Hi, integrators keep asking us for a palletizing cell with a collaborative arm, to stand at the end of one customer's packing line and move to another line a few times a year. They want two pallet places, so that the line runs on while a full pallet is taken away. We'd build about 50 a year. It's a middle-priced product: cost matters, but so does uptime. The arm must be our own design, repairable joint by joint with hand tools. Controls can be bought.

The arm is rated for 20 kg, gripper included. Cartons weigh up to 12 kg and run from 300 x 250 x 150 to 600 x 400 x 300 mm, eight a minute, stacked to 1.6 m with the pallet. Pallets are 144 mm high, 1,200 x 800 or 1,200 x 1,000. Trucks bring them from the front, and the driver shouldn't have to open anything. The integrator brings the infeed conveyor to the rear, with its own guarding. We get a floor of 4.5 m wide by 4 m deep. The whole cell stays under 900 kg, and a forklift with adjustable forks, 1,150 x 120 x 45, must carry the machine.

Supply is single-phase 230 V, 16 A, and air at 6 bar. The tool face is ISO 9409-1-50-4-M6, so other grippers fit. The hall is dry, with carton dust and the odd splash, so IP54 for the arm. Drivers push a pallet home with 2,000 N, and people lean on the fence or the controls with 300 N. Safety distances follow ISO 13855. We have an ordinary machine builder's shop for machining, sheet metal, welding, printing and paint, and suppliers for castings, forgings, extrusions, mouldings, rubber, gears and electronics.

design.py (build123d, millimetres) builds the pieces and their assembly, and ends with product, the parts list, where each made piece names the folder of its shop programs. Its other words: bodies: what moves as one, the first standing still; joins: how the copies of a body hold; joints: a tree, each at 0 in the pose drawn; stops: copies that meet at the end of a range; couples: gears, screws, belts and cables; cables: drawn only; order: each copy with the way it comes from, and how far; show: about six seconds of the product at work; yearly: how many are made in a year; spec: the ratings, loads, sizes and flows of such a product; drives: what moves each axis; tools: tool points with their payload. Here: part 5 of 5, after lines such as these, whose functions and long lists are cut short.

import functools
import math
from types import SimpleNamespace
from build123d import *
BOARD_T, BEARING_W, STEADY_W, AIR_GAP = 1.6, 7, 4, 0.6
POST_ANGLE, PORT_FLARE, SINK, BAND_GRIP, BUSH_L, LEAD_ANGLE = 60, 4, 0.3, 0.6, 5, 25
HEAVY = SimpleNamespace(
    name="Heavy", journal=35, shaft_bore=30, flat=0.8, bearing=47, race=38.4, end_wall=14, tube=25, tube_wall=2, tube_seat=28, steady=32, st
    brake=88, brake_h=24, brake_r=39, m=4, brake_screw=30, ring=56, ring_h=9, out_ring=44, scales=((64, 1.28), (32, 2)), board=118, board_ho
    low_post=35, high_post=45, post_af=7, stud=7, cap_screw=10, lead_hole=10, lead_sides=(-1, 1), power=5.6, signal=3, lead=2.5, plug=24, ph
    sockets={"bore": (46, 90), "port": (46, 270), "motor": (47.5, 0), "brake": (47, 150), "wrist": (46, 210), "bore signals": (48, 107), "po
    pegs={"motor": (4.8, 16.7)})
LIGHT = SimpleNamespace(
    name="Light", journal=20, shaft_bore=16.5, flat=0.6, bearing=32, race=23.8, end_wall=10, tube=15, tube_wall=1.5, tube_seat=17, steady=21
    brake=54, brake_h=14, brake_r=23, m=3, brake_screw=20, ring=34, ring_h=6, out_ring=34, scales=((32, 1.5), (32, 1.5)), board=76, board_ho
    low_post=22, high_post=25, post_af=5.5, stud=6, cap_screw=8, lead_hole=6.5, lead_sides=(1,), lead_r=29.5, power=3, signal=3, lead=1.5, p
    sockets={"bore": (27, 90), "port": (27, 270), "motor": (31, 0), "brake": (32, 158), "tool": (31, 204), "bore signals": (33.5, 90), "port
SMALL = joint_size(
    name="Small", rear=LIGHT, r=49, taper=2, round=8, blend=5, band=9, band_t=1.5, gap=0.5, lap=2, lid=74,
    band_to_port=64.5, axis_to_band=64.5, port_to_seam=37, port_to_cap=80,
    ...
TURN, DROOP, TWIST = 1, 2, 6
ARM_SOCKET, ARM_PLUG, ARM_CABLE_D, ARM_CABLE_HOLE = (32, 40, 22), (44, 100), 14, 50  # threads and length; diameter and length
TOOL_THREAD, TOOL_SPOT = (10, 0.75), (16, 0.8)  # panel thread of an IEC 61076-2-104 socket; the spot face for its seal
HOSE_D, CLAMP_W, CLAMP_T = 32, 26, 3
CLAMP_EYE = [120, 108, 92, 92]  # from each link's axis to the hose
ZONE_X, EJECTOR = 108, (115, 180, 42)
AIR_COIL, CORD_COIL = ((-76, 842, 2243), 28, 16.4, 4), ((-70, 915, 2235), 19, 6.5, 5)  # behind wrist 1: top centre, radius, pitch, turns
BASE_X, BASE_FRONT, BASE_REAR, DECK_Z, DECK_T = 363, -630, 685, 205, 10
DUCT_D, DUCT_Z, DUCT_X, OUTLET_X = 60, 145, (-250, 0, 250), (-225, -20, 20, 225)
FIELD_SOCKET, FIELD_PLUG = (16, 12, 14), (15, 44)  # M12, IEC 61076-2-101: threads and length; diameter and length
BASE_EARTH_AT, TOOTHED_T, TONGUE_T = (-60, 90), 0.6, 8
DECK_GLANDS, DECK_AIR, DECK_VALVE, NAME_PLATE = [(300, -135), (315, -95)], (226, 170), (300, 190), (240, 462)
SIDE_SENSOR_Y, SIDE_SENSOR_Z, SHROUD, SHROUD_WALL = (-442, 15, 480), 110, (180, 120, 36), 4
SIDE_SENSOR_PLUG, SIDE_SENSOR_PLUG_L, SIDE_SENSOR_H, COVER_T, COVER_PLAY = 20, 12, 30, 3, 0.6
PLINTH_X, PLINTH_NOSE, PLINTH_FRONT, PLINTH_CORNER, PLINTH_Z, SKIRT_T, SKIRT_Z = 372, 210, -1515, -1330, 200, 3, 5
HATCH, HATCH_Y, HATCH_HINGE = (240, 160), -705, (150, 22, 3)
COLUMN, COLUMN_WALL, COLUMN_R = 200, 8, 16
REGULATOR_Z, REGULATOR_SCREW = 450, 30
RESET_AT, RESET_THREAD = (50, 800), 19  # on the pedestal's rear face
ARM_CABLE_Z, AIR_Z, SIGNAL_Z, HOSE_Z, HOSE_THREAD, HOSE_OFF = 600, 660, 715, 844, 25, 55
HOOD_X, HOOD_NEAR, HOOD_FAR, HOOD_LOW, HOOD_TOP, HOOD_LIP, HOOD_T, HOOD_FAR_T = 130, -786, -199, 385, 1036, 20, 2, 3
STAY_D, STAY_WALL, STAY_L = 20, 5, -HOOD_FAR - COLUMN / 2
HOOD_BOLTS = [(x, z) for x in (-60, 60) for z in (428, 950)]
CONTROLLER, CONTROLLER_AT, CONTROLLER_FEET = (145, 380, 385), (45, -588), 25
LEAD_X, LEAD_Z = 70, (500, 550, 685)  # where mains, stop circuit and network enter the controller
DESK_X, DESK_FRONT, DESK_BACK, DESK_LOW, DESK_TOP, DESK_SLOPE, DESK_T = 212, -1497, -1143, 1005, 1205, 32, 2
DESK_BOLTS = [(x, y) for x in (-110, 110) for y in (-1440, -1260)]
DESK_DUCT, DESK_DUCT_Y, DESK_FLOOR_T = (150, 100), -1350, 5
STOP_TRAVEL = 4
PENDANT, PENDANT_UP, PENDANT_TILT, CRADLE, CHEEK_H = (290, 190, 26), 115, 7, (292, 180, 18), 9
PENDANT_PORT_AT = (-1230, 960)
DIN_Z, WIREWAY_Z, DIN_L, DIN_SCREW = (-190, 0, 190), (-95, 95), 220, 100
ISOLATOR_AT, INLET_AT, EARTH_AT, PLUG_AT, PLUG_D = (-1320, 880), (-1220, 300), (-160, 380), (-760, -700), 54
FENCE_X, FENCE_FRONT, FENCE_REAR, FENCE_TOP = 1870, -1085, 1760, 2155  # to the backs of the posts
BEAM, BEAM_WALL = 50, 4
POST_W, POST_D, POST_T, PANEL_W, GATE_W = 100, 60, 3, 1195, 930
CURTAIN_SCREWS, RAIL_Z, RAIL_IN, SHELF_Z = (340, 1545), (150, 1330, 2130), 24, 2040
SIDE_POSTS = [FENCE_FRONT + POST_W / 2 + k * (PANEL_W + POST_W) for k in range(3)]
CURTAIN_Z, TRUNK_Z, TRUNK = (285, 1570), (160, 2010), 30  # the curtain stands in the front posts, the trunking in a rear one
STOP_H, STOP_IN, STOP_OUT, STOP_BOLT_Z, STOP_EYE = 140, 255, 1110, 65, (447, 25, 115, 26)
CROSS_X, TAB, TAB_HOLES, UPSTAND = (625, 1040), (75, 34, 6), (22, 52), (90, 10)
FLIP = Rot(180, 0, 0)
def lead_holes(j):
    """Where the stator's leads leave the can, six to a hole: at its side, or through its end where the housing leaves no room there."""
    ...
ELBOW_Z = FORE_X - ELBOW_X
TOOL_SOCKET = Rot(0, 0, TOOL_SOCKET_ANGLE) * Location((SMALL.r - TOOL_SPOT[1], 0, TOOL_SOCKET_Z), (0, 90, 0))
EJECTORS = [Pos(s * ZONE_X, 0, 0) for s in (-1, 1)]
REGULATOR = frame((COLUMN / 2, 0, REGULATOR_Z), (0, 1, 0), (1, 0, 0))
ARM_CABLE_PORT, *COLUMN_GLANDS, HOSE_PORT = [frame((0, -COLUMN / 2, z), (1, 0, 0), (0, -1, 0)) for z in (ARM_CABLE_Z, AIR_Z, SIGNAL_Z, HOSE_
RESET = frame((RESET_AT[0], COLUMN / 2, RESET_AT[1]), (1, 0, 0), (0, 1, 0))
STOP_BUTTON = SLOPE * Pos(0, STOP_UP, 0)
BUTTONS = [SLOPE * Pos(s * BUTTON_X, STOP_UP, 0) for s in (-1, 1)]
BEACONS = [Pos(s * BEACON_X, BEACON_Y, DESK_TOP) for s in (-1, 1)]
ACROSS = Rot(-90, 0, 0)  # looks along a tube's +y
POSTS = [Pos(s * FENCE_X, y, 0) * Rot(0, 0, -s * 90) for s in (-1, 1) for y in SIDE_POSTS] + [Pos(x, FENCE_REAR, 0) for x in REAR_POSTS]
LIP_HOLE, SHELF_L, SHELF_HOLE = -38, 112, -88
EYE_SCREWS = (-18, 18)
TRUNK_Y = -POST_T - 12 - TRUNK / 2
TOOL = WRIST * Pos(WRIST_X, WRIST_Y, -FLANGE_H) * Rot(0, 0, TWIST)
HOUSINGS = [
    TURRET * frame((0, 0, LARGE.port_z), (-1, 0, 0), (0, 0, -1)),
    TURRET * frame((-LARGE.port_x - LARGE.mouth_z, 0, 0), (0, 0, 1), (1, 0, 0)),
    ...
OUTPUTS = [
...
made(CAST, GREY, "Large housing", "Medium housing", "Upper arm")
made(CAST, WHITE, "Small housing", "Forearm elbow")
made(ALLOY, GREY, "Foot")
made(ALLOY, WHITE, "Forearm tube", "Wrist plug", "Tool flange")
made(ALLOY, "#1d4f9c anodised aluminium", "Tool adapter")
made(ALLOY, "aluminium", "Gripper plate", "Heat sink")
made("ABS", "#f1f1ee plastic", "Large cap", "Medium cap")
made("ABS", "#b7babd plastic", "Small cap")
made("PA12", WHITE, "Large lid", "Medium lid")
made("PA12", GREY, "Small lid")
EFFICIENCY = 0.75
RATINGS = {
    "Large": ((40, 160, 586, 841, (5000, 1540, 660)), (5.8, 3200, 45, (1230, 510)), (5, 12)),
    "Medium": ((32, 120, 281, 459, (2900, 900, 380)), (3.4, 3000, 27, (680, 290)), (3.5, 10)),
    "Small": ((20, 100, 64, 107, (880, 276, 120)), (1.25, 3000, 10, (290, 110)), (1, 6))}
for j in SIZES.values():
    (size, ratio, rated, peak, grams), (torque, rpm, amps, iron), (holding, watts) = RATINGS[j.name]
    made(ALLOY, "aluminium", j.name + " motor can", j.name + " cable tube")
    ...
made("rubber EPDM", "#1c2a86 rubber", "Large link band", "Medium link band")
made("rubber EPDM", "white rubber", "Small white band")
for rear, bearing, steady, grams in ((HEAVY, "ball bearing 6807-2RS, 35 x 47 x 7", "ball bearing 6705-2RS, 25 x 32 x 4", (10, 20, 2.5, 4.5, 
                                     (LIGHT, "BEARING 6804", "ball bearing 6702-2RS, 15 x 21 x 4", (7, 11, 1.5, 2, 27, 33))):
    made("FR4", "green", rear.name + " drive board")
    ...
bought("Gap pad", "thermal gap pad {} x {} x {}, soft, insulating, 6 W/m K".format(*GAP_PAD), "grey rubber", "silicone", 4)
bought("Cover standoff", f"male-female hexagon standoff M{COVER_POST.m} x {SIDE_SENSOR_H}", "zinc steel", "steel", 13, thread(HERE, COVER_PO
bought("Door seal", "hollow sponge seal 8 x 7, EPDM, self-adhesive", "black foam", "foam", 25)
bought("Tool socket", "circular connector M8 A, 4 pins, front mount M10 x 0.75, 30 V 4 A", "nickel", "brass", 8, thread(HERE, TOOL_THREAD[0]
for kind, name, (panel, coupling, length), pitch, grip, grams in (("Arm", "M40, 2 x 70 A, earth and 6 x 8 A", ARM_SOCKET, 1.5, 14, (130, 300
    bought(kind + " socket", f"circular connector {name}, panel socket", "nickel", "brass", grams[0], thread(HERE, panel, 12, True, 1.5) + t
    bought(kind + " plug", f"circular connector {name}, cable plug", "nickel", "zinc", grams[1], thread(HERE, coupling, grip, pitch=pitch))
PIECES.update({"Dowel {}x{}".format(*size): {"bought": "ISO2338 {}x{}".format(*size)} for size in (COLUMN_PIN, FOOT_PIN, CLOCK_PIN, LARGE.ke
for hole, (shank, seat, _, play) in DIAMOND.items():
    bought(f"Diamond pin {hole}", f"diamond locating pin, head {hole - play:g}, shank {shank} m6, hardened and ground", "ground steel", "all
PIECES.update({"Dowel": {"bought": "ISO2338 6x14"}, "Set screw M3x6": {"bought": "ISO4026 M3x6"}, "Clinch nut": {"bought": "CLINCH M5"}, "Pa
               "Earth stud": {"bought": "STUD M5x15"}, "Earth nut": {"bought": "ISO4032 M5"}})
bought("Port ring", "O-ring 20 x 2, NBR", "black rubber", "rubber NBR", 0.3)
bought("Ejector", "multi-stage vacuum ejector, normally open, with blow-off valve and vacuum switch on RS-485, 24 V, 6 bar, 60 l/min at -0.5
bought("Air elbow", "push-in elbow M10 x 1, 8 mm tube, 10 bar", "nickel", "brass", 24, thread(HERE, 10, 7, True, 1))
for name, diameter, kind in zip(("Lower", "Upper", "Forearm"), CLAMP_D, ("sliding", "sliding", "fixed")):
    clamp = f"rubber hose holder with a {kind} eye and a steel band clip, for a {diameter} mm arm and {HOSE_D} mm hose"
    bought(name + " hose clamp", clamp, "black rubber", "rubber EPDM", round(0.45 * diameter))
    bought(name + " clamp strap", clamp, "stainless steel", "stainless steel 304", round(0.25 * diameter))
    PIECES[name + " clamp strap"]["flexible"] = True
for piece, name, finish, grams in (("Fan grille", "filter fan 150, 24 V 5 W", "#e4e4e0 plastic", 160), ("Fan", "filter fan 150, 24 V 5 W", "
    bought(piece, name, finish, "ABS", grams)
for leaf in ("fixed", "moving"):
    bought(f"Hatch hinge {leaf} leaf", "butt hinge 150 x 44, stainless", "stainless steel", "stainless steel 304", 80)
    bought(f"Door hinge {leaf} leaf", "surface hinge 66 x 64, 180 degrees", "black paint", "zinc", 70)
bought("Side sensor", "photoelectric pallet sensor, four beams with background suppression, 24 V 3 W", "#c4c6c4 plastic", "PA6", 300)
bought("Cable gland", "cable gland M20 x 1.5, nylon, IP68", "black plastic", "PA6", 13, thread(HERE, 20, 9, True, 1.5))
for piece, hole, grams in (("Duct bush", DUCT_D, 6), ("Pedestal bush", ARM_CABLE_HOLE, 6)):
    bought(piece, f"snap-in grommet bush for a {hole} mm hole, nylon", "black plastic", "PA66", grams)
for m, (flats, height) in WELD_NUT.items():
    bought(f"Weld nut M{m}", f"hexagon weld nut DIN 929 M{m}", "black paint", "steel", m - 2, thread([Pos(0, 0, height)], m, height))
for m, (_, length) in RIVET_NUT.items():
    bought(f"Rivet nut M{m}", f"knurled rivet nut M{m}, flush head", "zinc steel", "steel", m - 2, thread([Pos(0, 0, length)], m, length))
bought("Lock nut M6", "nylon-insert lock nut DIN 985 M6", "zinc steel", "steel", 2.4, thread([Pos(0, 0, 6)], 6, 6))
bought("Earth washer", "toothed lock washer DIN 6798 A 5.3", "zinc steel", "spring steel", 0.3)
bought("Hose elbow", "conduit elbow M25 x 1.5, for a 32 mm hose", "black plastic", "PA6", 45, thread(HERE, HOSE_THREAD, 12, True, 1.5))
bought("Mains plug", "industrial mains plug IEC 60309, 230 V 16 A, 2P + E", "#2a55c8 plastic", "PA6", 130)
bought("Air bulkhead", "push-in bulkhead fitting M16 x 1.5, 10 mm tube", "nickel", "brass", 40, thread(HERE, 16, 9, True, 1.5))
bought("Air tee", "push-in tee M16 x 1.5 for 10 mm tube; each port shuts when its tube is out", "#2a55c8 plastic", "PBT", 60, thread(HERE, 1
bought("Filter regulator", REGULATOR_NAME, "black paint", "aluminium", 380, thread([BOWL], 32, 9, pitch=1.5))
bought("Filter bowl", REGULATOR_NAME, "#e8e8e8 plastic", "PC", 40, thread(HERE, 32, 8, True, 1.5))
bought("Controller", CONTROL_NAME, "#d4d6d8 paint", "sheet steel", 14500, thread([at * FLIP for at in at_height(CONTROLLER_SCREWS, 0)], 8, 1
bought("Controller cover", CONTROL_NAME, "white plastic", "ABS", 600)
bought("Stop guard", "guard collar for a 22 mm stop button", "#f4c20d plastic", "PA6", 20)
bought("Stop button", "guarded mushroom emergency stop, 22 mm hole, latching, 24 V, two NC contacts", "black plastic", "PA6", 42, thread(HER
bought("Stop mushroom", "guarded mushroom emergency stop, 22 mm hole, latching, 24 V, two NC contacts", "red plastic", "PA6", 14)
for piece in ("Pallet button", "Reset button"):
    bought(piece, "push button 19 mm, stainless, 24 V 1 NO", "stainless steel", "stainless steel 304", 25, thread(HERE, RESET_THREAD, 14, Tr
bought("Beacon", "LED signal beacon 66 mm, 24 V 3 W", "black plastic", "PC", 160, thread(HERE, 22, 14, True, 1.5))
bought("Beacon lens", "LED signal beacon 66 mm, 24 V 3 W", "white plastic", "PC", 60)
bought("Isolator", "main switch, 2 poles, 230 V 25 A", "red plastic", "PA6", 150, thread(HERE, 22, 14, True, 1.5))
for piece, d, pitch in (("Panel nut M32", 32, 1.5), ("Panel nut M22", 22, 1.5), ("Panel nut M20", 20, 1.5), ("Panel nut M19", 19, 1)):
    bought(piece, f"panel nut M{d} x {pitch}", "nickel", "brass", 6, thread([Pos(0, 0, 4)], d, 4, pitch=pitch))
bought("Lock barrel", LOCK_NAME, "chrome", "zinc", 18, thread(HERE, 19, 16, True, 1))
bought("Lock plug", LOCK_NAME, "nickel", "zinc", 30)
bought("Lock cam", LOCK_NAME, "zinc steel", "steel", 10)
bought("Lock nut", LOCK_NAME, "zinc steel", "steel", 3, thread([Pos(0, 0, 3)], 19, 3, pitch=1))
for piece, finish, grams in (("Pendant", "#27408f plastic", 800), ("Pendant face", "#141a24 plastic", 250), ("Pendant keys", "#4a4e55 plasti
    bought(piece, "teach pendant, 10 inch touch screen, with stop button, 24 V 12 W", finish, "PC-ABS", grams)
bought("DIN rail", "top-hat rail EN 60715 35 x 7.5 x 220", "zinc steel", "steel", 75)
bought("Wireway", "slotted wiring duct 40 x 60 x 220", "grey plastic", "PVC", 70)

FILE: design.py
for piece, name, finish, grams in (
        ("Main breaker", "circuit breaker, 2 poles, 230 V C16", "white plastic", 230), ("Contactor", "contactor, 16 A at 48 V DC, 24 V coil, mirror contact", "grey plastic", 380),
        ("Power supply", "rail power supply 230 V to 24 V 240 W, fused", "aluminium", 900), ("Safety controller", "safety controller 24 V 5 W, PL e, with delayed outputs", "yellow plastic", 290),
        ("IO block", "field bus block, 16 inputs and 16 outputs, 24 V", "light grey plastic", 300), ("Network switch", "Ethernet switch, 5 ports, 24 V 3 W", "dark grey plastic", 200),
        ("Branch breaker", "electronic circuit breaker, 24 V, 8 channels of 2 A", "grey plastic", 120),
        ("Terminal row", "three-level rail terminals 2.5 mm2, 90 ways, with earth terminals, a network coupler and a partition before the mains", "grey plastic", 560)):
    bought(piece, name, finish, "PA6 V0", grams)
bought("Pallet sensor", "photoelectric proximity sensor 24 V 1 W", "dark grey plastic", "PBT", 50, thread([Pos(u, 0, 0) * FLIP for u in EYE_SCREWS], 4, 8))
for kind, width in (("Fence", PANEL_W), ("Gate", GATE_W)):
    name = f"mesh fence panel {width} x 2000, 50 x 50 x 3, with three rails"
    bought(kind + " mesh", name, "black paint", "steel", round(4.4 * width))
    bought(kind + " rail", name, "zinc steel", "steel", round(0.7 * width), thread([Pos(0, 0, width / 2), Pos(0, 0, -width / 2) * FLIP], 8, 20))
for piece, name, grams in (("Light curtain", "safety light curtain 1280, type 4, 30 mm resolution, 15 ms, beams to 10 from each end, sender or receiver, 24 V 5 W", 1400), ("Post trunking", "cable trunking 30 x 30 x 1850, aluminium, with two clamps", 950)):
    bought(piece, name, "black paint", "aluminium", grams, thread([Pos(0, -POST_T, z) * ACROSS for z in CURTAIN_SCREWS], 5, 12))
bought("Side tray", "perforated cable tray 50 x 20 x 2690", "zinc steel", "steel", 1600)
bought("Rear tray", "perforated cable tray 50 x 20 x 3720", "zinc steel", "steel", 2200)

HAND_JOINTS = [{"name": "door", "type": "hinge", "on": "frame", "moves": "door", "at": spot(HINGES[1]), "axis": [0, 0, 1], "range": [0, 180], "holds_by": "hand"},
               {"name": "lock", "type": "hinge", "on": "door", "moves": "lock", "at": spot(LOCK), "axis": [0, 1, 0], "range": [0, 90], "holds_by": ["Lock plug-1", "Lock barrel-1"]},
               {"name": "hatch", "type": "hinge", "on": "frame", "moves": "hatch", "at": spot(HATCH_PIN), "axis": [-1, 0, 0], "range": [0, 178], "holds_by": "hand"},
               {"name": "stop", "type": "slide", "on": "frame", "moves": "stop", "at": spot(STOP_BUTTON), "axis": way(STOP_BUTTON, z=-1), "range": [0, STOP_TRAVEL], "holds_by": ["Stop mushroom-1", "Stop button-1"]}]
BENT = 90 + DROOP  # the elbow, from straight
# The arm's own ranges. In this cell the monitored limits allow less: base -145 to 135, which keeps the arm from the console; wrist 1 -30 to 130,
# wrist 2 +-30 and wrist 3 +-180, for which the coiled tubes are long enough.
RANGES = [[-360, 360], [-360, 360], [BENT - 165, BENT + 165], [-360, 360], [-360, 360], [-360, 360]]
SPEEDS = [120, 120, 150, 180, 180, 180]
SENSE = [-1, 1, 1, -1, 1, -1]  # so that the axes point along +z, +x and +y
ARM_JOINTS, COUPLES, DRIVES = [], [], []
for k, (axis, j, at) in enumerate(zip(AXES, JOINTS, HOUSINGS)):
    (_, ratio, mean, peak, _), (torque, *_), _ = RATINGS[j.name]
    rated, line = min(mean, round(torque * ratio * EFFICIENCY)), {"type": "hinge", "at": spot(at), "axis": way(at, z=SENSE[k])}
    ARM_JOINTS += [{"name": axis, "on": LINKS[k], "moves": LINKS[k + 1], "range": RANGES[k], **line}, {"name": axis + " rotor", "on": CARRIERS[k], "moves": axis + " rotor", **line}]
    COUPLES += [{"follows": axis + " rotor", "drive": axis, "ratio": ratio if k < 2 else -ratio, "between": MOTORS[k][1], "unit": True}]
    DRIVES += [{"joint": axis, "by": MOTORS[k][0], "rated": rated, "peak": peak, "speed": SPEEDS[k], "brake": True}]


def cable(d, finish, corners):
    """From corner to corner, each a body and a point, with bends of three diameters' radius."""
    points, through = [Vector(point) for _, point in corners], []
    ways = [(b - a).normalized() for a, b in zip(points, points[1:])]
    stations = [(corners[0][0], points[0], ways[0])]
    for (body, _), point, a, b in zip(corners[1:], points[1:], ways, ways[1:]):
        back = 3.03 * d * math.tan(math.radians(a.get_angle(b)) / 2)
        stations += [(body, point - a * back, a), (body, point + b * back, b)]
    for body, point, along in stations + [(corners[-1][0], points[-1], ways[-1])]:
        if not through or (point - Vector(through[-1][1])).length > 0.3 * d:
            through.append([body, [round(v, 2) for v in point], [round(v, 4) for v in along]])
    return {"d": d, "finish": finish, "through": through}


def hanging(d, finish, points):
    """A free curve through the points, each a body, a point and, where it is held, a direction."""
    places, through = [Vector(p[1]) for p in points], []
    for k, (body, _, *grip) in enumerate(points):
        along = Vector(grip[0]) if grip else (places[k] - places[k - 1]).normalized() + (places[k + 1] - places[k]).normalized()
        through.append([body, [round(v, 2) for v in places[k]], [round(v, 4) for v in along.normalized()]])
    return {"d": d, "finish": finish, "through": through}


def onward(first, second):
    """One cable that is laid, and then hangs free."""
    return {**first, "through": first["through"] + second["through"][1:]}


def fixed(*points):
    return [("frame", point) for point in points]


def carried(body, place, *points):
    return [(body, spot(place, *point)) for point in points]


# Rails: 230 V 16 A from the plug, by the main switch and the breaker, to the controller and the rail supply; no stop cuts it.
#   24 V 10 A from the rail supply, all by the branch breaker, 2 A a branch: each half of the curtain, each side's sensors, fan and beacons,
#   safety controller and contactors, IO block and switch, pendant. 48 V 42 A (62 A for seconds) from the controller, by the plug in the arm's foot.
#   Enable A and B, 48 V 2 A from the controller: each runs through one contactor and then along the harness to every board.
# Motors, brakes and both encoders of a joint: its own drive board (bridge, brake switch, two angle sensors). Each phase has a lead on each of its pins:
#   4 x 2 mm2 on 23 A pins at base, shoulder and elbow, 2 x 0.75 mm2 on 8.5 A pins at the wrists. The brake has two leads.
# The boards hang in a chain on the harness: each pole is 2 x 4 mm2 on two XT60 (30 A each) to the elbow, and behind a 15 A fuse there 1.5 mm2 on
#   one XT30; the wrists are held to 700 W together. Six more cores carry two CANs and the enables; the controller and the last board end each CAN.
#   Each run is finished and tested on the bench. Its plugs are staggered, and pass one by one: XT60 (15.5 x 8.1) and PH (13.8 x 4.5) the 21 bores and the
#   gap round a heavy board; XT30 (10.2 x 5.2) and GH (8.8 x 4.2) the 12 bores and the gap round a light one. A joint unplugs under two caps.
# Two channels a joint: the drive's processor reads the motor's ring and reports on CAN 1; a monitor of another type, with its own regulator and crystal,
#   reads the output's ring and reports on CAN 2. They compare their angles, and either can open the bridge and close the brake.
#   Each of the controller's two safety processors follows one CAN, and works out zones, speed and standstill from it.
# Safe torque off: A is the only supply of gate drivers and brake coils; B, and the monitor, switch the drivers' regulator and a second brake
#   transistor. When any of them drops, the bridge opens and the brake closes, whatever the 48 V or the drive's processor do.
# Stop buttons of console and pendant: the safety controller has the arm brake under power, and drops both contactors 0.5 s later;
#   it reads their mirror contacts back. Light curtain: it asks the controller, on two channels, for a protective stop, in which program and vacuum
#   stay on. A joint that lags its braking ramp closes its brake at once; the contactors drop unless both standstill outputs, in the stop circuit's cable, come and stay on.
# ISO 13855: the curtain's first beam is 295 above the floor, and arm and case keep 1600 T + 128 from it. T is 0.07 s of response, and 0.65 s from
#   full speed on the brakes alone. So all axes are held to a quarter of their speed at 520 (a pallet's near end; T = 0.23 s, 500), and reach full speed at 1280.
#   The elbow comes nearer over a pallet's inner near corner, and the same rule slows the arm further there.
# Reset: a broken curtain latches. The button behind the pedestal, from where the bays' far sides are in view, frees one way out within 10 s, and a pallet button
#   outside then starts the arm. Once reset, the pendant frees the arm for guiding by hand.
# Each ring is absolute within a turn. The boards stay live through every stop and count the turns; they store the count when the
#   48 V falls, and the brakes keep it true.
# Pallet sensors, side sensors (a pallet lies along the base, and how long it is; no part of the stop circuit), beacons: the IO block, by the terminal row. Fan: 24 V from the terminal row.
# Ejectors: 24 V from the controller through the hose; RS-485 from the tool socket, which the last board drives apart from the CAN.
# Network: controller, pendant and IO block each have their own lead and port at the switch; the pendant's passes a coupler in the terminal row.
# Earth: from the cord to the stud in the console, and from there to terminal row, door, plinth, base and hood.
# Air, 6 bar: tee, bulkhead, filter regulator, pedestal, and the hose, in which the tube forks to the two ejectors.
# A sheathed cable holds all the cores of what it feeds; the harness is drawn as three strands: plus, signals and minus

# ---------------------------------------------------------------- in the arm
def to_socket(k, socket, d, radius, angle, z=None):
    """From a socket of joint k's board in an arch to this radius and angle, and on toward the output as far as z.
    Each corner is a body, a point, and the way in which cores lie side by side there."""
    j, (r, a) = JOINTS[k], JOINTS[k].rear.sockets[socket]
    face = j.board_z - BOARD_T
    crown = face - j.rear.plug - 3.05 * d + (d + 0.2) * socket.endswith("signals")  # their plugs are lower, and they pass under the power cores
    turn = (angle - a + 180) % 360 - 180
    path = [(r, a, face, a), (r, a, crown, a - turn / 2), (radius, angle, crown, angle)] + ([(radius, angle, z, angle)] if z else [])
    return [(CARRIERS[k], spot(HOUSINGS[k] * Rot(0, 0, a), r, 0, z), way(HOUSINGS[k] * Rot(0, 0, row), 0, 1, 0)) for r, a, z, row in path]


def by_bore(k, d, kind="", socket="bore"):
    return to_socket(k, socket + kind, d, 0, JOINTS[k].rear.sockets[socket][1])


def by_port(k, d, kind):
    j = JOINTS[k]
    return to_socket(k, "port" + kind, d, max(j.rear.board / 2, j.can_r) + 0.65 * j.rear.power, 0, j.port_z)


def beside(corners, off):
    """One core of several; the row turns by less than a right angle from corner to corner."""
    last, moved = Vector(corners[0][2]), []
    for body, point, across in corners:
        last = Vector(across) * math.copysign(1, last.dot(Vector(across)))
        moved.append((body, tuple(Vector(point) + last * off)))
    return moved


def harness(rear, corners):
    """Corners gives the way of a strand from its diameter and its kind of socket."""
    pitch, strands = (rear.power + rear.signal) / 2 + 0.1, ((-1, rear.power, "", "red"), (0, rear.signal, " signals", "grey"), (1, rear.power, "", "black"))
    return [cable(d, colour + " rubber", beside(corners(d, kind), s * pitch)) for s, d, kind, colour in strands]


COVER_Y = CONTROLLER_AT[1] + CONTROLLER[1] / 2 + 108
PLUG_END = spot(ARM_INLET, z=ARM_SOCKET[2] + ARM_PLUG[1] - 14)
CABLES = [
    cable(ARM_CABLE_D, "black rubber", fixed((0, COVER_Y, ARM_CABLE_Z), (0, -35, ARM_CABLE_Z), (0, -35, 400), (0, 60, 400), (0, 60, 900), (0, 0, 1000), PLUG_END)),
    *harness(HEAVY, lambda *strand: by_bore(0, *strand) + [("frame", spot(ARM_INLET, z=-12), X)]),
    *harness(HEAVY, lambda *strand: by_port(0, *strand) + by_bore(1, *strand)[::-1]),
    *harness(HEAVY, lambda *strand: by_port(1, *strand) + by_port(2, *strand)[::-1]),
    *harness(LIGHT, lambda *strand: by_bore(2, *strand, "wrist") + [("forearm", spot(OUTPUTS[2], z=ELBOW_Z), way(OUTPUTS[2], 0, 1, 0))] + by_port(3, *strand)[::-1]),
    *harness(LIGHT, lambda *strand: by_bore(3, *strand) + by_port(4, *strand)[::-1]),
    *harness(LIGHT, lambda *strand: by_bore(4, *strand) + by_port(5, *strand)[::-1]),
    cable(LIGHT.signal, "grey rubber", beside(by_bore(5, LIGHT.signal, socket="tool"), 0) + [("tool", spot(OUTPUTS[5] * TOOL_SOCKET, z=z)) for z in (TOOL_SPOT[1] - SMALL.r, -9)])]
for k, (j, at) in enumerate(zip(JOINTS, HOUSINGS)):
    rear, brake_z, step = j.rear, j.can_z - j.rear.brake_h / 2, j.rear.lead + 0.05
    face, columns = j.board_z - BOARD_T, round(3 * rear.phase_pitch / rear.pin_pitch)
    for column in range(columns):
        side, off = rear.lead_sides[column // 3], (column % 3 - 1) * step
        hole, colour = lead_holes(j)[column // 3], ("brown", "black", "grey")[3 * column // columns]
        for row in (-0.5, 0.5):  # the inner row of pins makes the outer arch
            pin = (rear.sockets["motor"][0] - row * rear.pin_pitch, (column - (columns - 1) / 2) * rear.pin_pitch)
            crown, down = face - rear.plug - 3.05 * rear.lead - (row + 0.5) * step, (j.can_r + 9.5 if rear is HEAVY else rear.board / 2 + 2) + row * step
            if rear is HEAVY:
                low, coil = hole.position.Z + row * step, [(-row * step, -BUSH_L - 1.5), (rear.lead_hole / 2 + 0.2 - j.coil_room, (j.stator + j.stator_bore) / 4 - 1 - j.can_r + row * 2 * step)]
            else:
                low, coil = j.board_z + 5 + row * step, [(-row * step, 5), (-row * step, -rear.end_wall - j.coil_room)]
            CABLES += [cable(rear.lead, colour + " rubber", carried(CARRIERS[k], at, (*pin, face), (*pin, crown)) + carried(CARRIERS[k], at * Rot(0, 0, side * LEAD_ANGLE), (down, off, crown), (down, off, low))
                             + carried(CARRIERS[k], at * hole, *[(x, off, z) for x, z in coil]))]
    for off, colour in ((-1, "red"), (1, "blue")):
        coil = spot(at * Rot(0, 0, rear.sockets["brake"][1]), rear.brake / 2, off, brake_z)
        CABLES += [cable(1.3, colour + " rubber", beside(to_socket(k, "brake", 1.3, rear.board / 2 + 2.5, rear.sockets["brake"][1], brake_z), off) + [(CARRIERS[k], coil)])]

# ---------------------------------------------------------------- the hose, and what it brings to the gripper
EYES = [(body, spot(at, eye), way(at)) for body, at, eye in zip(("upper arm", "upper arm", "forearm", "forearm"), CLAMPS, CLAMP_EYE)]
HOSE_END = CLAMPS[3] * Pos(CLAMP_EYE[3], 0, 20)
CABLES += [hanging(HOSE_D, "black rubber", [
    ("frame", spot(HOSE_PORT, 20, 0, HOSE_OFF), X), ("frame", spot(HOSE_PORT, 60, 0, HOSE_OFF), X),
    *fixed((165, -105, 840), (200, -10, 855), (185, 70, 895), (125, 145, 935), (20, 290, 950), (-80, 345, 958), (-175, 295, 965), (-172, 187, 972)), ("frame", (-75, 135, 980), X),
    *fixed((40, 140, 985), (135, 110, 1000), (178, 20, 1040), (155, -95, 1120), (85, -165, 1175), (-15, -180, 1195), (-115, -125, 1165), (-160, -10, 1115), (-125, 115, 1085), (-20, 170, 1075)),
    *carried("turret", Location(), (85, 140, 1095), (150, 50, 1150), (155, -40, 1220), (95, -125, 1300), (-15, -165, 1365)), ("upper arm", (-165, -148, 1420)),
    EYES[0], ("upper arm", (-240, -128, 1680)), ("upper arm", (-255, -118, 1900)), EYES[1],
    *carried("upper arm", Location(), (-296, -112, 2195), (-286, -104, 2284), (-228, -72, 2344)), ("forearm", (-140, -15, 2350)),
    EYES[2], ("forearm", spot(HOSE_END), way(HOSE_END))])]


def from_hose(x, y):
    # Tubes and cable are drawn up to each end of the hose and not inside it
    return "forearm", spot(HOSE_END, x, y), way(HOSE_END)


def into(body, place, x=0, y=0, z=0, along=(0, 0, -1)):
    return body, spot(place, x, y, z), way(place, *along)


def coiled(coil, start, sweep, drop=0):
    """A set coil that lies behind wrist 1, from one angle to another after its whole turns; it draws out as the wrist turns, and takes the slack back."""
    top, radius, pitch, turns = coil
    angles = range(start, start + 360 * turns + sweep + 1, 45)
    places = [Pos(*top) * Rot(0, 0, angle) * Pos(radius, 0, -drop - pitch * (angle - start) / 360) for angle in angles]
    return [("wrist link 1", spot(at), way(at, 0, math.tau * radius, -pitch)) for at in places]


# Twin coiled air tube and a coiled cord: each is a metre long or more, for half a turn of the gripper either way.
VALVES = [GRIPPER * at * Pos(0, 0, EJECTOR[2]) for at in EJECTORS]
CABLES += [
    hanging(6, "black rubber", [from_hose(8, 0), ("forearm", (-52, 715, 2350)), *carried("wrist link 1", Location(), (-25, 790, 2378), (-5, 850, 2330), (-30, 875, 2265)), *coiled(CORD_COIL, 0, 180), ("tool", (-75, 880, 2150)), into("tool", VALVES[1], 30, 30)]),
    hanging(8, "#2a7fd8 plastic", [from_hose(-4, 5), *coiled(AIR_COIL, 0, 0), ("tool", (-58, 888, 2125)), into("tool", AIR_ELBOWS[1], 24, 0, 18, (-1, 0, 0))]),
    hanging(8, "white plastic", [from_hose(-4, -5), *coiled(AIR_COIL, 0, 180, AIR_COIL[2] / 2), ("wrist link 1", (-125, 780, 2135)), ("wrist link 1", (-200, 715, 2122)),
                                 ("tool", (-270, 680, 2110)), into("tool", AIR_ELBOWS[0], 24, 0, 18, (-1, 0, 0))]),
    hanging(4, "black rubber", [into("tool", OUTPUTS[5] * TOOL_SOCKET, z=10, along=Z), ("tool", spot(VALVES[1], -18, 0, 34)), into("tool", VALVES[1], -5, 0)]),
    cable(4, "black rubber", [("tool", spot(at, 0, 75, z)) for at, z in ((VALVES[1], 0), (VALVES[1], 14), (VALVES[0], 14), (VALVES[0], 0))])]

# ---------------------------------------------------------------- round the pedestal
GLAND_TOP, HOSE_MOUTH = DECK_Z + 27, 12 - COLUMN / 2
AIR_IN, AIR_OUT = [("frame", spot(REGULATOR, s * 23, 0, 38)) for s in (1, -1)]
CABLES += [
    hanging(10, "#d8d2b8 plastic", [("frame", (*DECK_AIR, DECK_Z + 12), Z), ("frame", (*DECK_AIR, DECK_Z + 50), Z), ("frame", (205, 135, 370)), (*AIR_IN, (0, -1, 0))]),
    cable(8, "#2a7fd8 plastic", [AIR_OUT, *fixed((138, -150, REGULATOR_Z), (70, -165, 560), (0, -160, AIR_Z), (0, -40, AIR_Z), (0, -40, HOSE_Z + 4), (0, HOSE_MOUTH, HOSE_Z + 4))]),
    cable(10, "#2a7fd8 plastic", fixed((*DECK_VALVE, DECK_Z - 5), (*DECK_VALVE, 150), (*DECK_AIR, 150), (*DECK_AIR, DECK_Z - 5)))]


# ---------------------------------------------------------------- in the console and the base
def terminal(device, side, x, level=22):
    """A terminal on the upper (1) or lower (-1) face of a device, in the back plate's frame."""
    (_, high, _), row, _ = DEVICES[device]
    return x, DIN_Z[row] + side * high / 2, level


def on_plate(*points):
    return carried("frame", SWITCHGEAR, *points)


def wire(d, finish, a, b, side=1):
    """Between two terminals: along a wireway, or round the rails' ends from one wireway to the other."""
    lanes = [min(WIREWAY_Z + (DIN_Z[2] + 80,), key=lambda lane: abs(lane - y)) for _, y, _ in (a, b)]
    turn = [(side * (DIN_L / 2 + 25), lane, p[2]) for lane, p in zip(lanes, (a, b))] if lanes[0] != lanes[1] else []
    return cable(d, finish, on_plate(a, (a[0], lanes[0], a[2]), *turn, (b[0], lanes[1], b[2]), b))


def pair(d, colours, a, b):
    """Out and back, one core over the other."""
    return [wire(d, colour + " plastic", *[(x, y, level + k * (d + 0.3)) for x, y, level in (a, b)]) for k, colour in enumerate(colours)]


def from_row(x, level=22):
    """From the terminal row down to the open room below it."""
    return on_plate(terminal("Terminal row", -1, x, level), (x, DIN_Z[0] - 95, level))


def down_duct(x, level=22, side=0):
    """From the terminal row through the floor and the plinth to one of the three holes in the base's front."""
    bend = [(side * DUCT_X[2] + x / 5, HATCH_Y - 200, DUCT_Z + level - 22)] if side else []
    return from_row(x, level) + fixed((x / 2, DESK_DUCT_Y + level - 22, 290), (x / 2, DESK_DUCT_Y + level - 22, DUCT_Z + level - 22), *bend)


def to_panel(x, level, place, deep):
    """From the terminal row up the front of the switchgear to a unit in the console's wall."""
    lane = math.copysign(DESK_X - 40, x)
    return from_row(x, level) + fixed((lane, -1300, 340), (lane, -1300, 900), spot(place, z=-deep - 20), spot(place, z=-deep))


MAINS, LOW, SIGNAL, ENABLE, GREEN_YELLOW = ("brown", "blue"), ("red", "dark blue"), ("white", "grey"), ("orange", "orange"), "#9acd32 plastic"
CORD_X, STUD_Y, LUG_Z = -165, DESK_BACK - 10, PLINTH_Z + DESK_FLOOR_T + 2
CORD_END = (CORD_X, ISOLATOR_AT[0], ISOLATOR_AT[1] - 7)
PLINTH_LUG, DOOR_LUG = [(x, y + u, LUG_Z) for (x, y), u in ((DESK_BOLTS[1], 6), (DESK_BOLTS[2], 6))]
CABLES += [
    cable(9, "black rubber", fixed(spot(MAINS_PLUG), (PLUG_AT[0], PLUG_AT[1] - 120, PLUG_D / 2), (PLUG_AT[0] + 60, -1000, 5), (-520, INLET_AT[0], 5), (-420, INLET_AT[0], INLET_AT[1]),
                                   (CORD_X, *INLET_AT), (CORD_X, ISOLATOR_AT[0], 500), CORD_END)),
    *[cable(3.5, colour + " plastic", fixed((CORD_X + u, ISOLATOR_AT[0], ISOLATOR_AT[1] + 7), (CORD_X + u, ISOLATOR_AT[0], 940)) + on_plate((-92 + 2 * u, 340, 22), terminal("Main breaker", 1, -92 + 2 * u)))
      for colour, u in zip(MAINS, (-4, 4))],
    *pair(3.5, MAINS, terminal("Main breaker", -1, -100), terminal("Terminal row", 1, 80)),
    *pair(3.5, MAINS, terminal("Main breaker", -1, -80, 38), terminal("Power supply", -1, 80, 38)),
    *pair(2.5, LOW, terminal("Power supply", -1, 60, 14), terminal("Branch breaker", 1, 32, 14)),
    wire(7, "grey rubber", terminal("Branch breaker", -1, 32, 14), terminal("Terminal row", 1, 60, 14)),  # eight branches and their return
    *pair(2, LOW, terminal("Safety controller", 1, -80, 30), terminal("Contactor", -1, -40, 30)),
    *pair(2, LOW, terminal("Safety controller", 1, -60, 48), terminal("Contactor", -1, 0, 48)),
    *pair(2, SIGNAL, terminal("Safety controller", 1, -90, 56), terminal("Contactor", -1, -56, 56)),  # mirror contacts
    *pair(2, SIGNAL, terminal("Safety controller", 1, -68, 64), terminal("Contactor", -1, 10, 55)),
    *pair(2, ENABLE, terminal("Contactor", -1, -30, 12), terminal("Terminal row", 1, -20, 9)),  # enable A, out and back
    *pair(2, ENABLE, terminal("Contactor", -1, 20, 42), terminal("Terminal row", 1, 0, 40)),  # enable B
    *pair(2, LOW, terminal("Network switch", -1, 80, 28), terminal("Terminal row", 1, 40, 28)),
    wire(6, "grey rubber", terminal("Safety controller", -1, -80), terminal("Terminal row", 1, -40)),
    wire(6, "grey rubber", terminal("IO block", -1, -20), terminal("Terminal row", 1, 20)),
    wire(5, "#2a55c8 rubber", terminal("IO block", 1, 0, 42), terminal("Network switch", 1, 80, 42)),
    wire(5, "#2a55c8 rubber", terminal("Network switch", 1, 80, 52), terminal("Terminal row", 1, -75, 52)),  # to the coupler for the pendant's cord
    wire(3.5, GREEN_YELLOW, terminal("Power supply", -1, 40, 31), terminal("Terminal row", 1, -60, 31)),
    cable(4, GREEN_YELLOW, fixed((CORD_X, CORD_END[1] + 3, CORD_END[2] - 3), (CORD_X, CORD_END[1] + 40, CORD_END[2] - 53), (CORD_X, CORD_END[1] + 40, EARTH_AT[1] + 60),
                                 (EARTH_AT[0], STUD_Y, EARTH_AT[1] + 60), (EARTH_AT[0], STUD_Y, EARTH_AT[1] + 2.5))),
    cable(4, GREEN_YELLOW, fixed((EARTH_AT[0], STUD_Y, EARTH_AT[1] - 2.5), (EARTH_AT[0], STUD_Y, 345), (-130, DESK_BACK - 24, 345)) + on_plate((-85, DIN_Z[0] - 70, 10), terminal("Terminal row", -1, -85, 10))),
    cable(4, GREEN_YELLOW, fixed((EARTH_AT[0] - 2.5, STUD_Y, EARTH_AT[1]), (-190, STUD_Y, EARTH_AT[1]), (-190, STUD_Y - 20, LUG_Z + 1), (PLINTH_LUG[0], STUD_Y - 40, LUG_Z), PLINTH_LUG)),
    cable(4, GREEN_YELLOW, fixed((DESK_BOLTS[1][0] + 6, DESK_BOLTS[1][1], LUG_Z), (BASE_EARTH_AT[0], DESK_BOLTS[1][1], LUG_Z + 1), (BASE_EARTH_AT[0], DESK_DUCT_Y + 20, LUG_Z + 10),
                                 (BASE_EARTH_AT[0], DESK_DUCT_Y + 20, BASE_EARTH_AT[1]), spot(BASE_EARTH, z=3))),
    hanging(4, GREEN_YELLOW, [("frame", DOOR_LUG, Y), ("frame", (DOOR_LUG[0], DOOR_LUG[1] + 30, LUG_Z + 25)), ("frame", (DOOR_LUG[0], DOOR_LUG[1], 340)),
                              ("door", spot(DOOR_EARTH, 0, 45, 14)), into("door", DOOR_EARTH, 0, 2.5, 10, (0, -1, 0))]),
    cable(6, "grey rubber", to_panel(-78, 28, STOP_BUTTON, 45)),
    cable(5, "grey rubber", down_duct(0, 40) + fixed((0, 0, DUCT_Z + 18), (0, 0, 270), (RESET_AT[0], 0, 350), (RESET_AT[0], 0, RESET_AT[1]), spot(RESET, z=-28))),
    *[cable(5, "grey rubber", to_panel(s * 72, 14, at, 28)) for s, at in zip((-1, 1), BUTTONS)],
    *[cable(5, "grey rubber", to_panel(s * 66, 28, at, 14)) for s, at in zip((-1, 1), BEACONS)],
    onward(cable(7, "black rubber", from_row(-60, 14) + fixed((-140, PENDANT_PORT_AT[0], 340), (-140, *PENDANT_PORT_AT), (-250, *PENDANT_PORT_AT))),
           hanging(7, "black rubber", [("frame", (-250, *PENDANT_PORT_AT), (-1, 0, 0)), ("frame", (-325, -1240, 1030)), ("frame", (-290, -1255, 1135)), into("frame", HANDSET, -PENDANT[0] / 2, 140, 13, X)])),
    cable(5, "grey rubber", from_row(8, 14) + fixed((8, -1380, 290), (8, -1380, 150), spot(vents[0], 0, 0, -110), spot(vents[0], 0, 0, -44)))]

# Mains, stop circuit and network: under the deck, up through its glands, and over to the controller.
for z, (d, finish, x, level, (gx, gy), arch) in zip(LEAD_Z, (
        (10, "black rubber", 80, 22, DECK_GLANDS[0], [(270, -140, 370), (205, -160, 470), (90, -215, 495)]),
        (6, "black rubber", 50, 12, (DECK_GLANDS[1][0] + 1.8, DECK_GLANDS[1][1] - 3.1), [(290, -110, 380), (200, -165, 510), (90, -215, 545)]),
        (6, "#2a55c8 plastic", 40, 32, (DECK_GLANDS[1][0] + 1.8, DECK_GLANDS[1][1] + 3.1), [(290, -85, 380), (240, -100, 485), (165, -160, 590), (92, -215, 680)]))):
    start = down_duct(x, level, 1)
    if z == LEAD_Z[2]:  # the network lead passes the terminal row
        start[:1] = on_plate(terminal("Network switch", -1, 80, level), (80, WIREWAY_Z[0], level), (DIN_L / 2 + 45, WIREWAY_Z[0], level), (DIN_L / 2 + 45, DIN_Z[0] - 95, level))
    CABLES += [onward(
        cable(d, finish, start + fixed((DUCT_X[2] + x / 5, -560, DUCT_Z + level - 22), (gx, gy, DUCT_Z + level - 22), (gx, gy, GLAND_TOP))),
        hanging(d, finish, [("frame", (gx, gy, GLAND_TOP), Z), *fixed(*arch), ("frame", (LEAD_X, COVER_Y, z), (0, -1, 0))]))]
BOND_AT = (DECK_GLANDS[1][0] - 3.6, DECK_GLANDS[1][1])  # the hood's earth lead lies over the deck
CABLES += [onward(cable(6, "grey rubber", down_duct(60, 40, 1) + fixed((DUCT_X[2] + 12, -560, DUCT_Z + 18), (*BOND_AT, DUCT_Z + 18), (*BOND_AT, GLAND_TOP))),
                  hanging(6, "grey rubber", [("frame", (*BOND_AT, GLAND_TOP), Z), *fixed((275, -104, 262), (211, -119, 238), (140, -150, 238), (90, -178, 280), (75, -180, 350)), ("frame", (HOOD_BOLTS[2][0], HOOD_FAR + 4, HOOD_BOLTS[2][1] - STAY_D / 2), Z)]))]
CABLES += [cable(6, "black rubber", fixed((0, COVER_Y, SIGNAL_Z), (0, -62, SIGNAL_Z), (0, -62, HOSE_Z - 4), (0, HOSE_MOUTH, HOSE_Z - 4)))]

INSIDE_Y, OUTSIDE_Y = BASE_REAR - 12, BASE_REAR + FIELD_SOCKET[2] + FIELD_PLUG[1] - 8
for s in (-1, 1):
    sensors, lane = [(s * (BASE_X - SIDE_SENSOR_PLUG_L), y, SIDE_SENSOR_Z + SIDE_SENSOR_PLUG) for y in SIDE_SENSOR_Y], s * (BASE_X - 45)
    CABLES += [cable(5, "black rubber", down_duct(s * 30, 14, s) + fixed((s * (DUCT_X[2] + 6), SIDE_SENSOR_Y[0], SIDE_SENSOR_Z + SIDE_SENSOR_PLUG), sensors[0]))]
    CABLES += [cable(5, "black rubber", fixed(a, (lane, *a[1:]), (lane, *b[1:]), b)) for a, b in zip(sensors, sensors[1:])]
    mid, x = BASE_REAR + BEAM / 2, s * OUTLET_X[3]
    CABLES += [cable(5, "black rubber", down_duct(s * 22, 30, s) + fixed((s * (DUCT_X[2] + 4), -560, DUCT_Z + 8), (x, -460, DUCT_Z + 16), (x, 500, DUCT_Z + 16), (x, 600, DUCT_Z), (x, INSIDE_Y, DUCT_Z))),
               cable(5, "black rubber", fixed((x, OUTSIDE_Y, DUCT_Z), (x, OUTSIDE_Y + 25, DUCT_Z), (x, OUTSIDE_Y + 25, 16), (x, mid, 16), (s * (STOP_EYE[0] - 25), mid, 16)))]

# The light curtain's two halves: up their posts, along the trays, down the trunking and over the floor to the base's rear.
TRAY_Z, GATE = SHELF_Z + POST_T + 8, POSTS[7]
for k, lane in ((0, -1), (3, 1)):
    x, z, u, turn = lane * OUTLET_X[2], 6 + 3 * lane, 5 * lane, SHELF_Z - 14
    corner = POSTS[k] * Pos(0, SHELF_HOLE - 15, 0)
    path = fixed((x, OUTSIDE_Y, DUCT_Z), (x, OUTSIDE_Y + 60, DUCT_Z), (x, OUTSIDE_Y + 60, z), (-CROSS_X[0] + 32, OUTSIDE_Y + 60, z), (-CROSS_X[0] + 32, FENCE_REAR - 130, z))
    path += carried("frame", GATE, (u, -95, z), (u, TRUNK_Y, 110), (u, TRUNK_Y, turn), (u, -135, turn), (u, -135, TRAY_Z + 45), (u + lane * 90, SHELF_HOLE + 15, TRAY_Z))
    path += fixed((corner.position.X - lane * 90, FENCE_REAR + SHELF_HOLE + 15, TRAY_Z), (corner.position.X, FENCE_REAR + SHELF_HOLE, TRAY_Z + 45), (corner.position.X, SIDE_POSTS[2] - 60, TRAY_Z))
    path += carried("frame", POSTS[k], (-lane * 90, SHELF_HOLE - 15, TRAY_Z), (-lane * 30, SHELF_HOLE - 5, TRAY_Z + 22), (0, -165, TRAY_Z + 22), (0, -165, SHELF_Z - 30), (0, -30, SHELF_Z - 30), (0, -30, CURTAIN_Z[1]))
    CABLES += [cable(5, "black rubber", down_duct(12 * lane) + fixed((6 * lane, -500, DUCT_Z), (x, -400, DUCT_Z), (x, INSIDE_Y, DUCT_Z))), cable(5, "black rubber", path)]


def pose(base, shoulder, elbow, tilt, spin, seconds):
    """A move that keeps the gripper level, but for its tilt."""
    return {"move": dict(zip(AXES, (base, shoulder, elbow, -shoulder - elbow, tilt, spin))), "seconds": seconds}


product = {
    "name": "Relocatable cobot palletizer, 20 kg",
    "yearly": 50,
    "pieces": PIECES,
    "bodies": BODIES,
    "joins": JOINS,
    "joints": ARM_JOINTS + HAND_JOINTS,
    "stops": [{"joint": "door", "at": 180, "between": ["Door hinge moving leaf-2", "Door hinge fixed leaf-2"]},
              {"joint": "hatch", "at": 0, "between": ["Hatch-1", "Hatch ledge-1"]}],
    "couples": COUPLES,
    "drives": DRIVES,
    "tools": [{"on": "Tool flange-1", "at": spot(TOOL), "payload_kg": 20}],  # the gripper is part of the 20 kg
    "cables": CABLES,
    "order": ORDER,
    "show": [
        pose(0, -48, 0, 0, 0, 1.3),  # takes a case at the infeed
        pose(0, -32, -7, -12, 0, 0.7),  # peels it off and lifts it
        pose(-90, -56, -20, 0, -90, 1.4), pose(-90, -78, -10, 0, -90, 0.9),  # sets it in the first layer of the right pallet
        pose(-90, -56, -20, 0, -90, 0.8),
        pose(0, 0, 0, 0, 0, 1.4)],
    "spec": {"grams": 720000, "volts": 230, "watts": 3000, "mates": [["Tool flange-1", "PCD 50"]],
             "loads": [{"on": "Pallet stop-2", "newtons": 2000, "way": [0, 1, 0], "at": [STOP_OUT - 100, BASE_REAR, STOP_H / 2]},  # a pallet is pushed home
                       {"on": "Fence post-4", "newtons": 300, "way": [1, 0, 0], "at": spot(POSTS[3], z=RAIL_Z[1])}]},  # someone leans on the fence
}
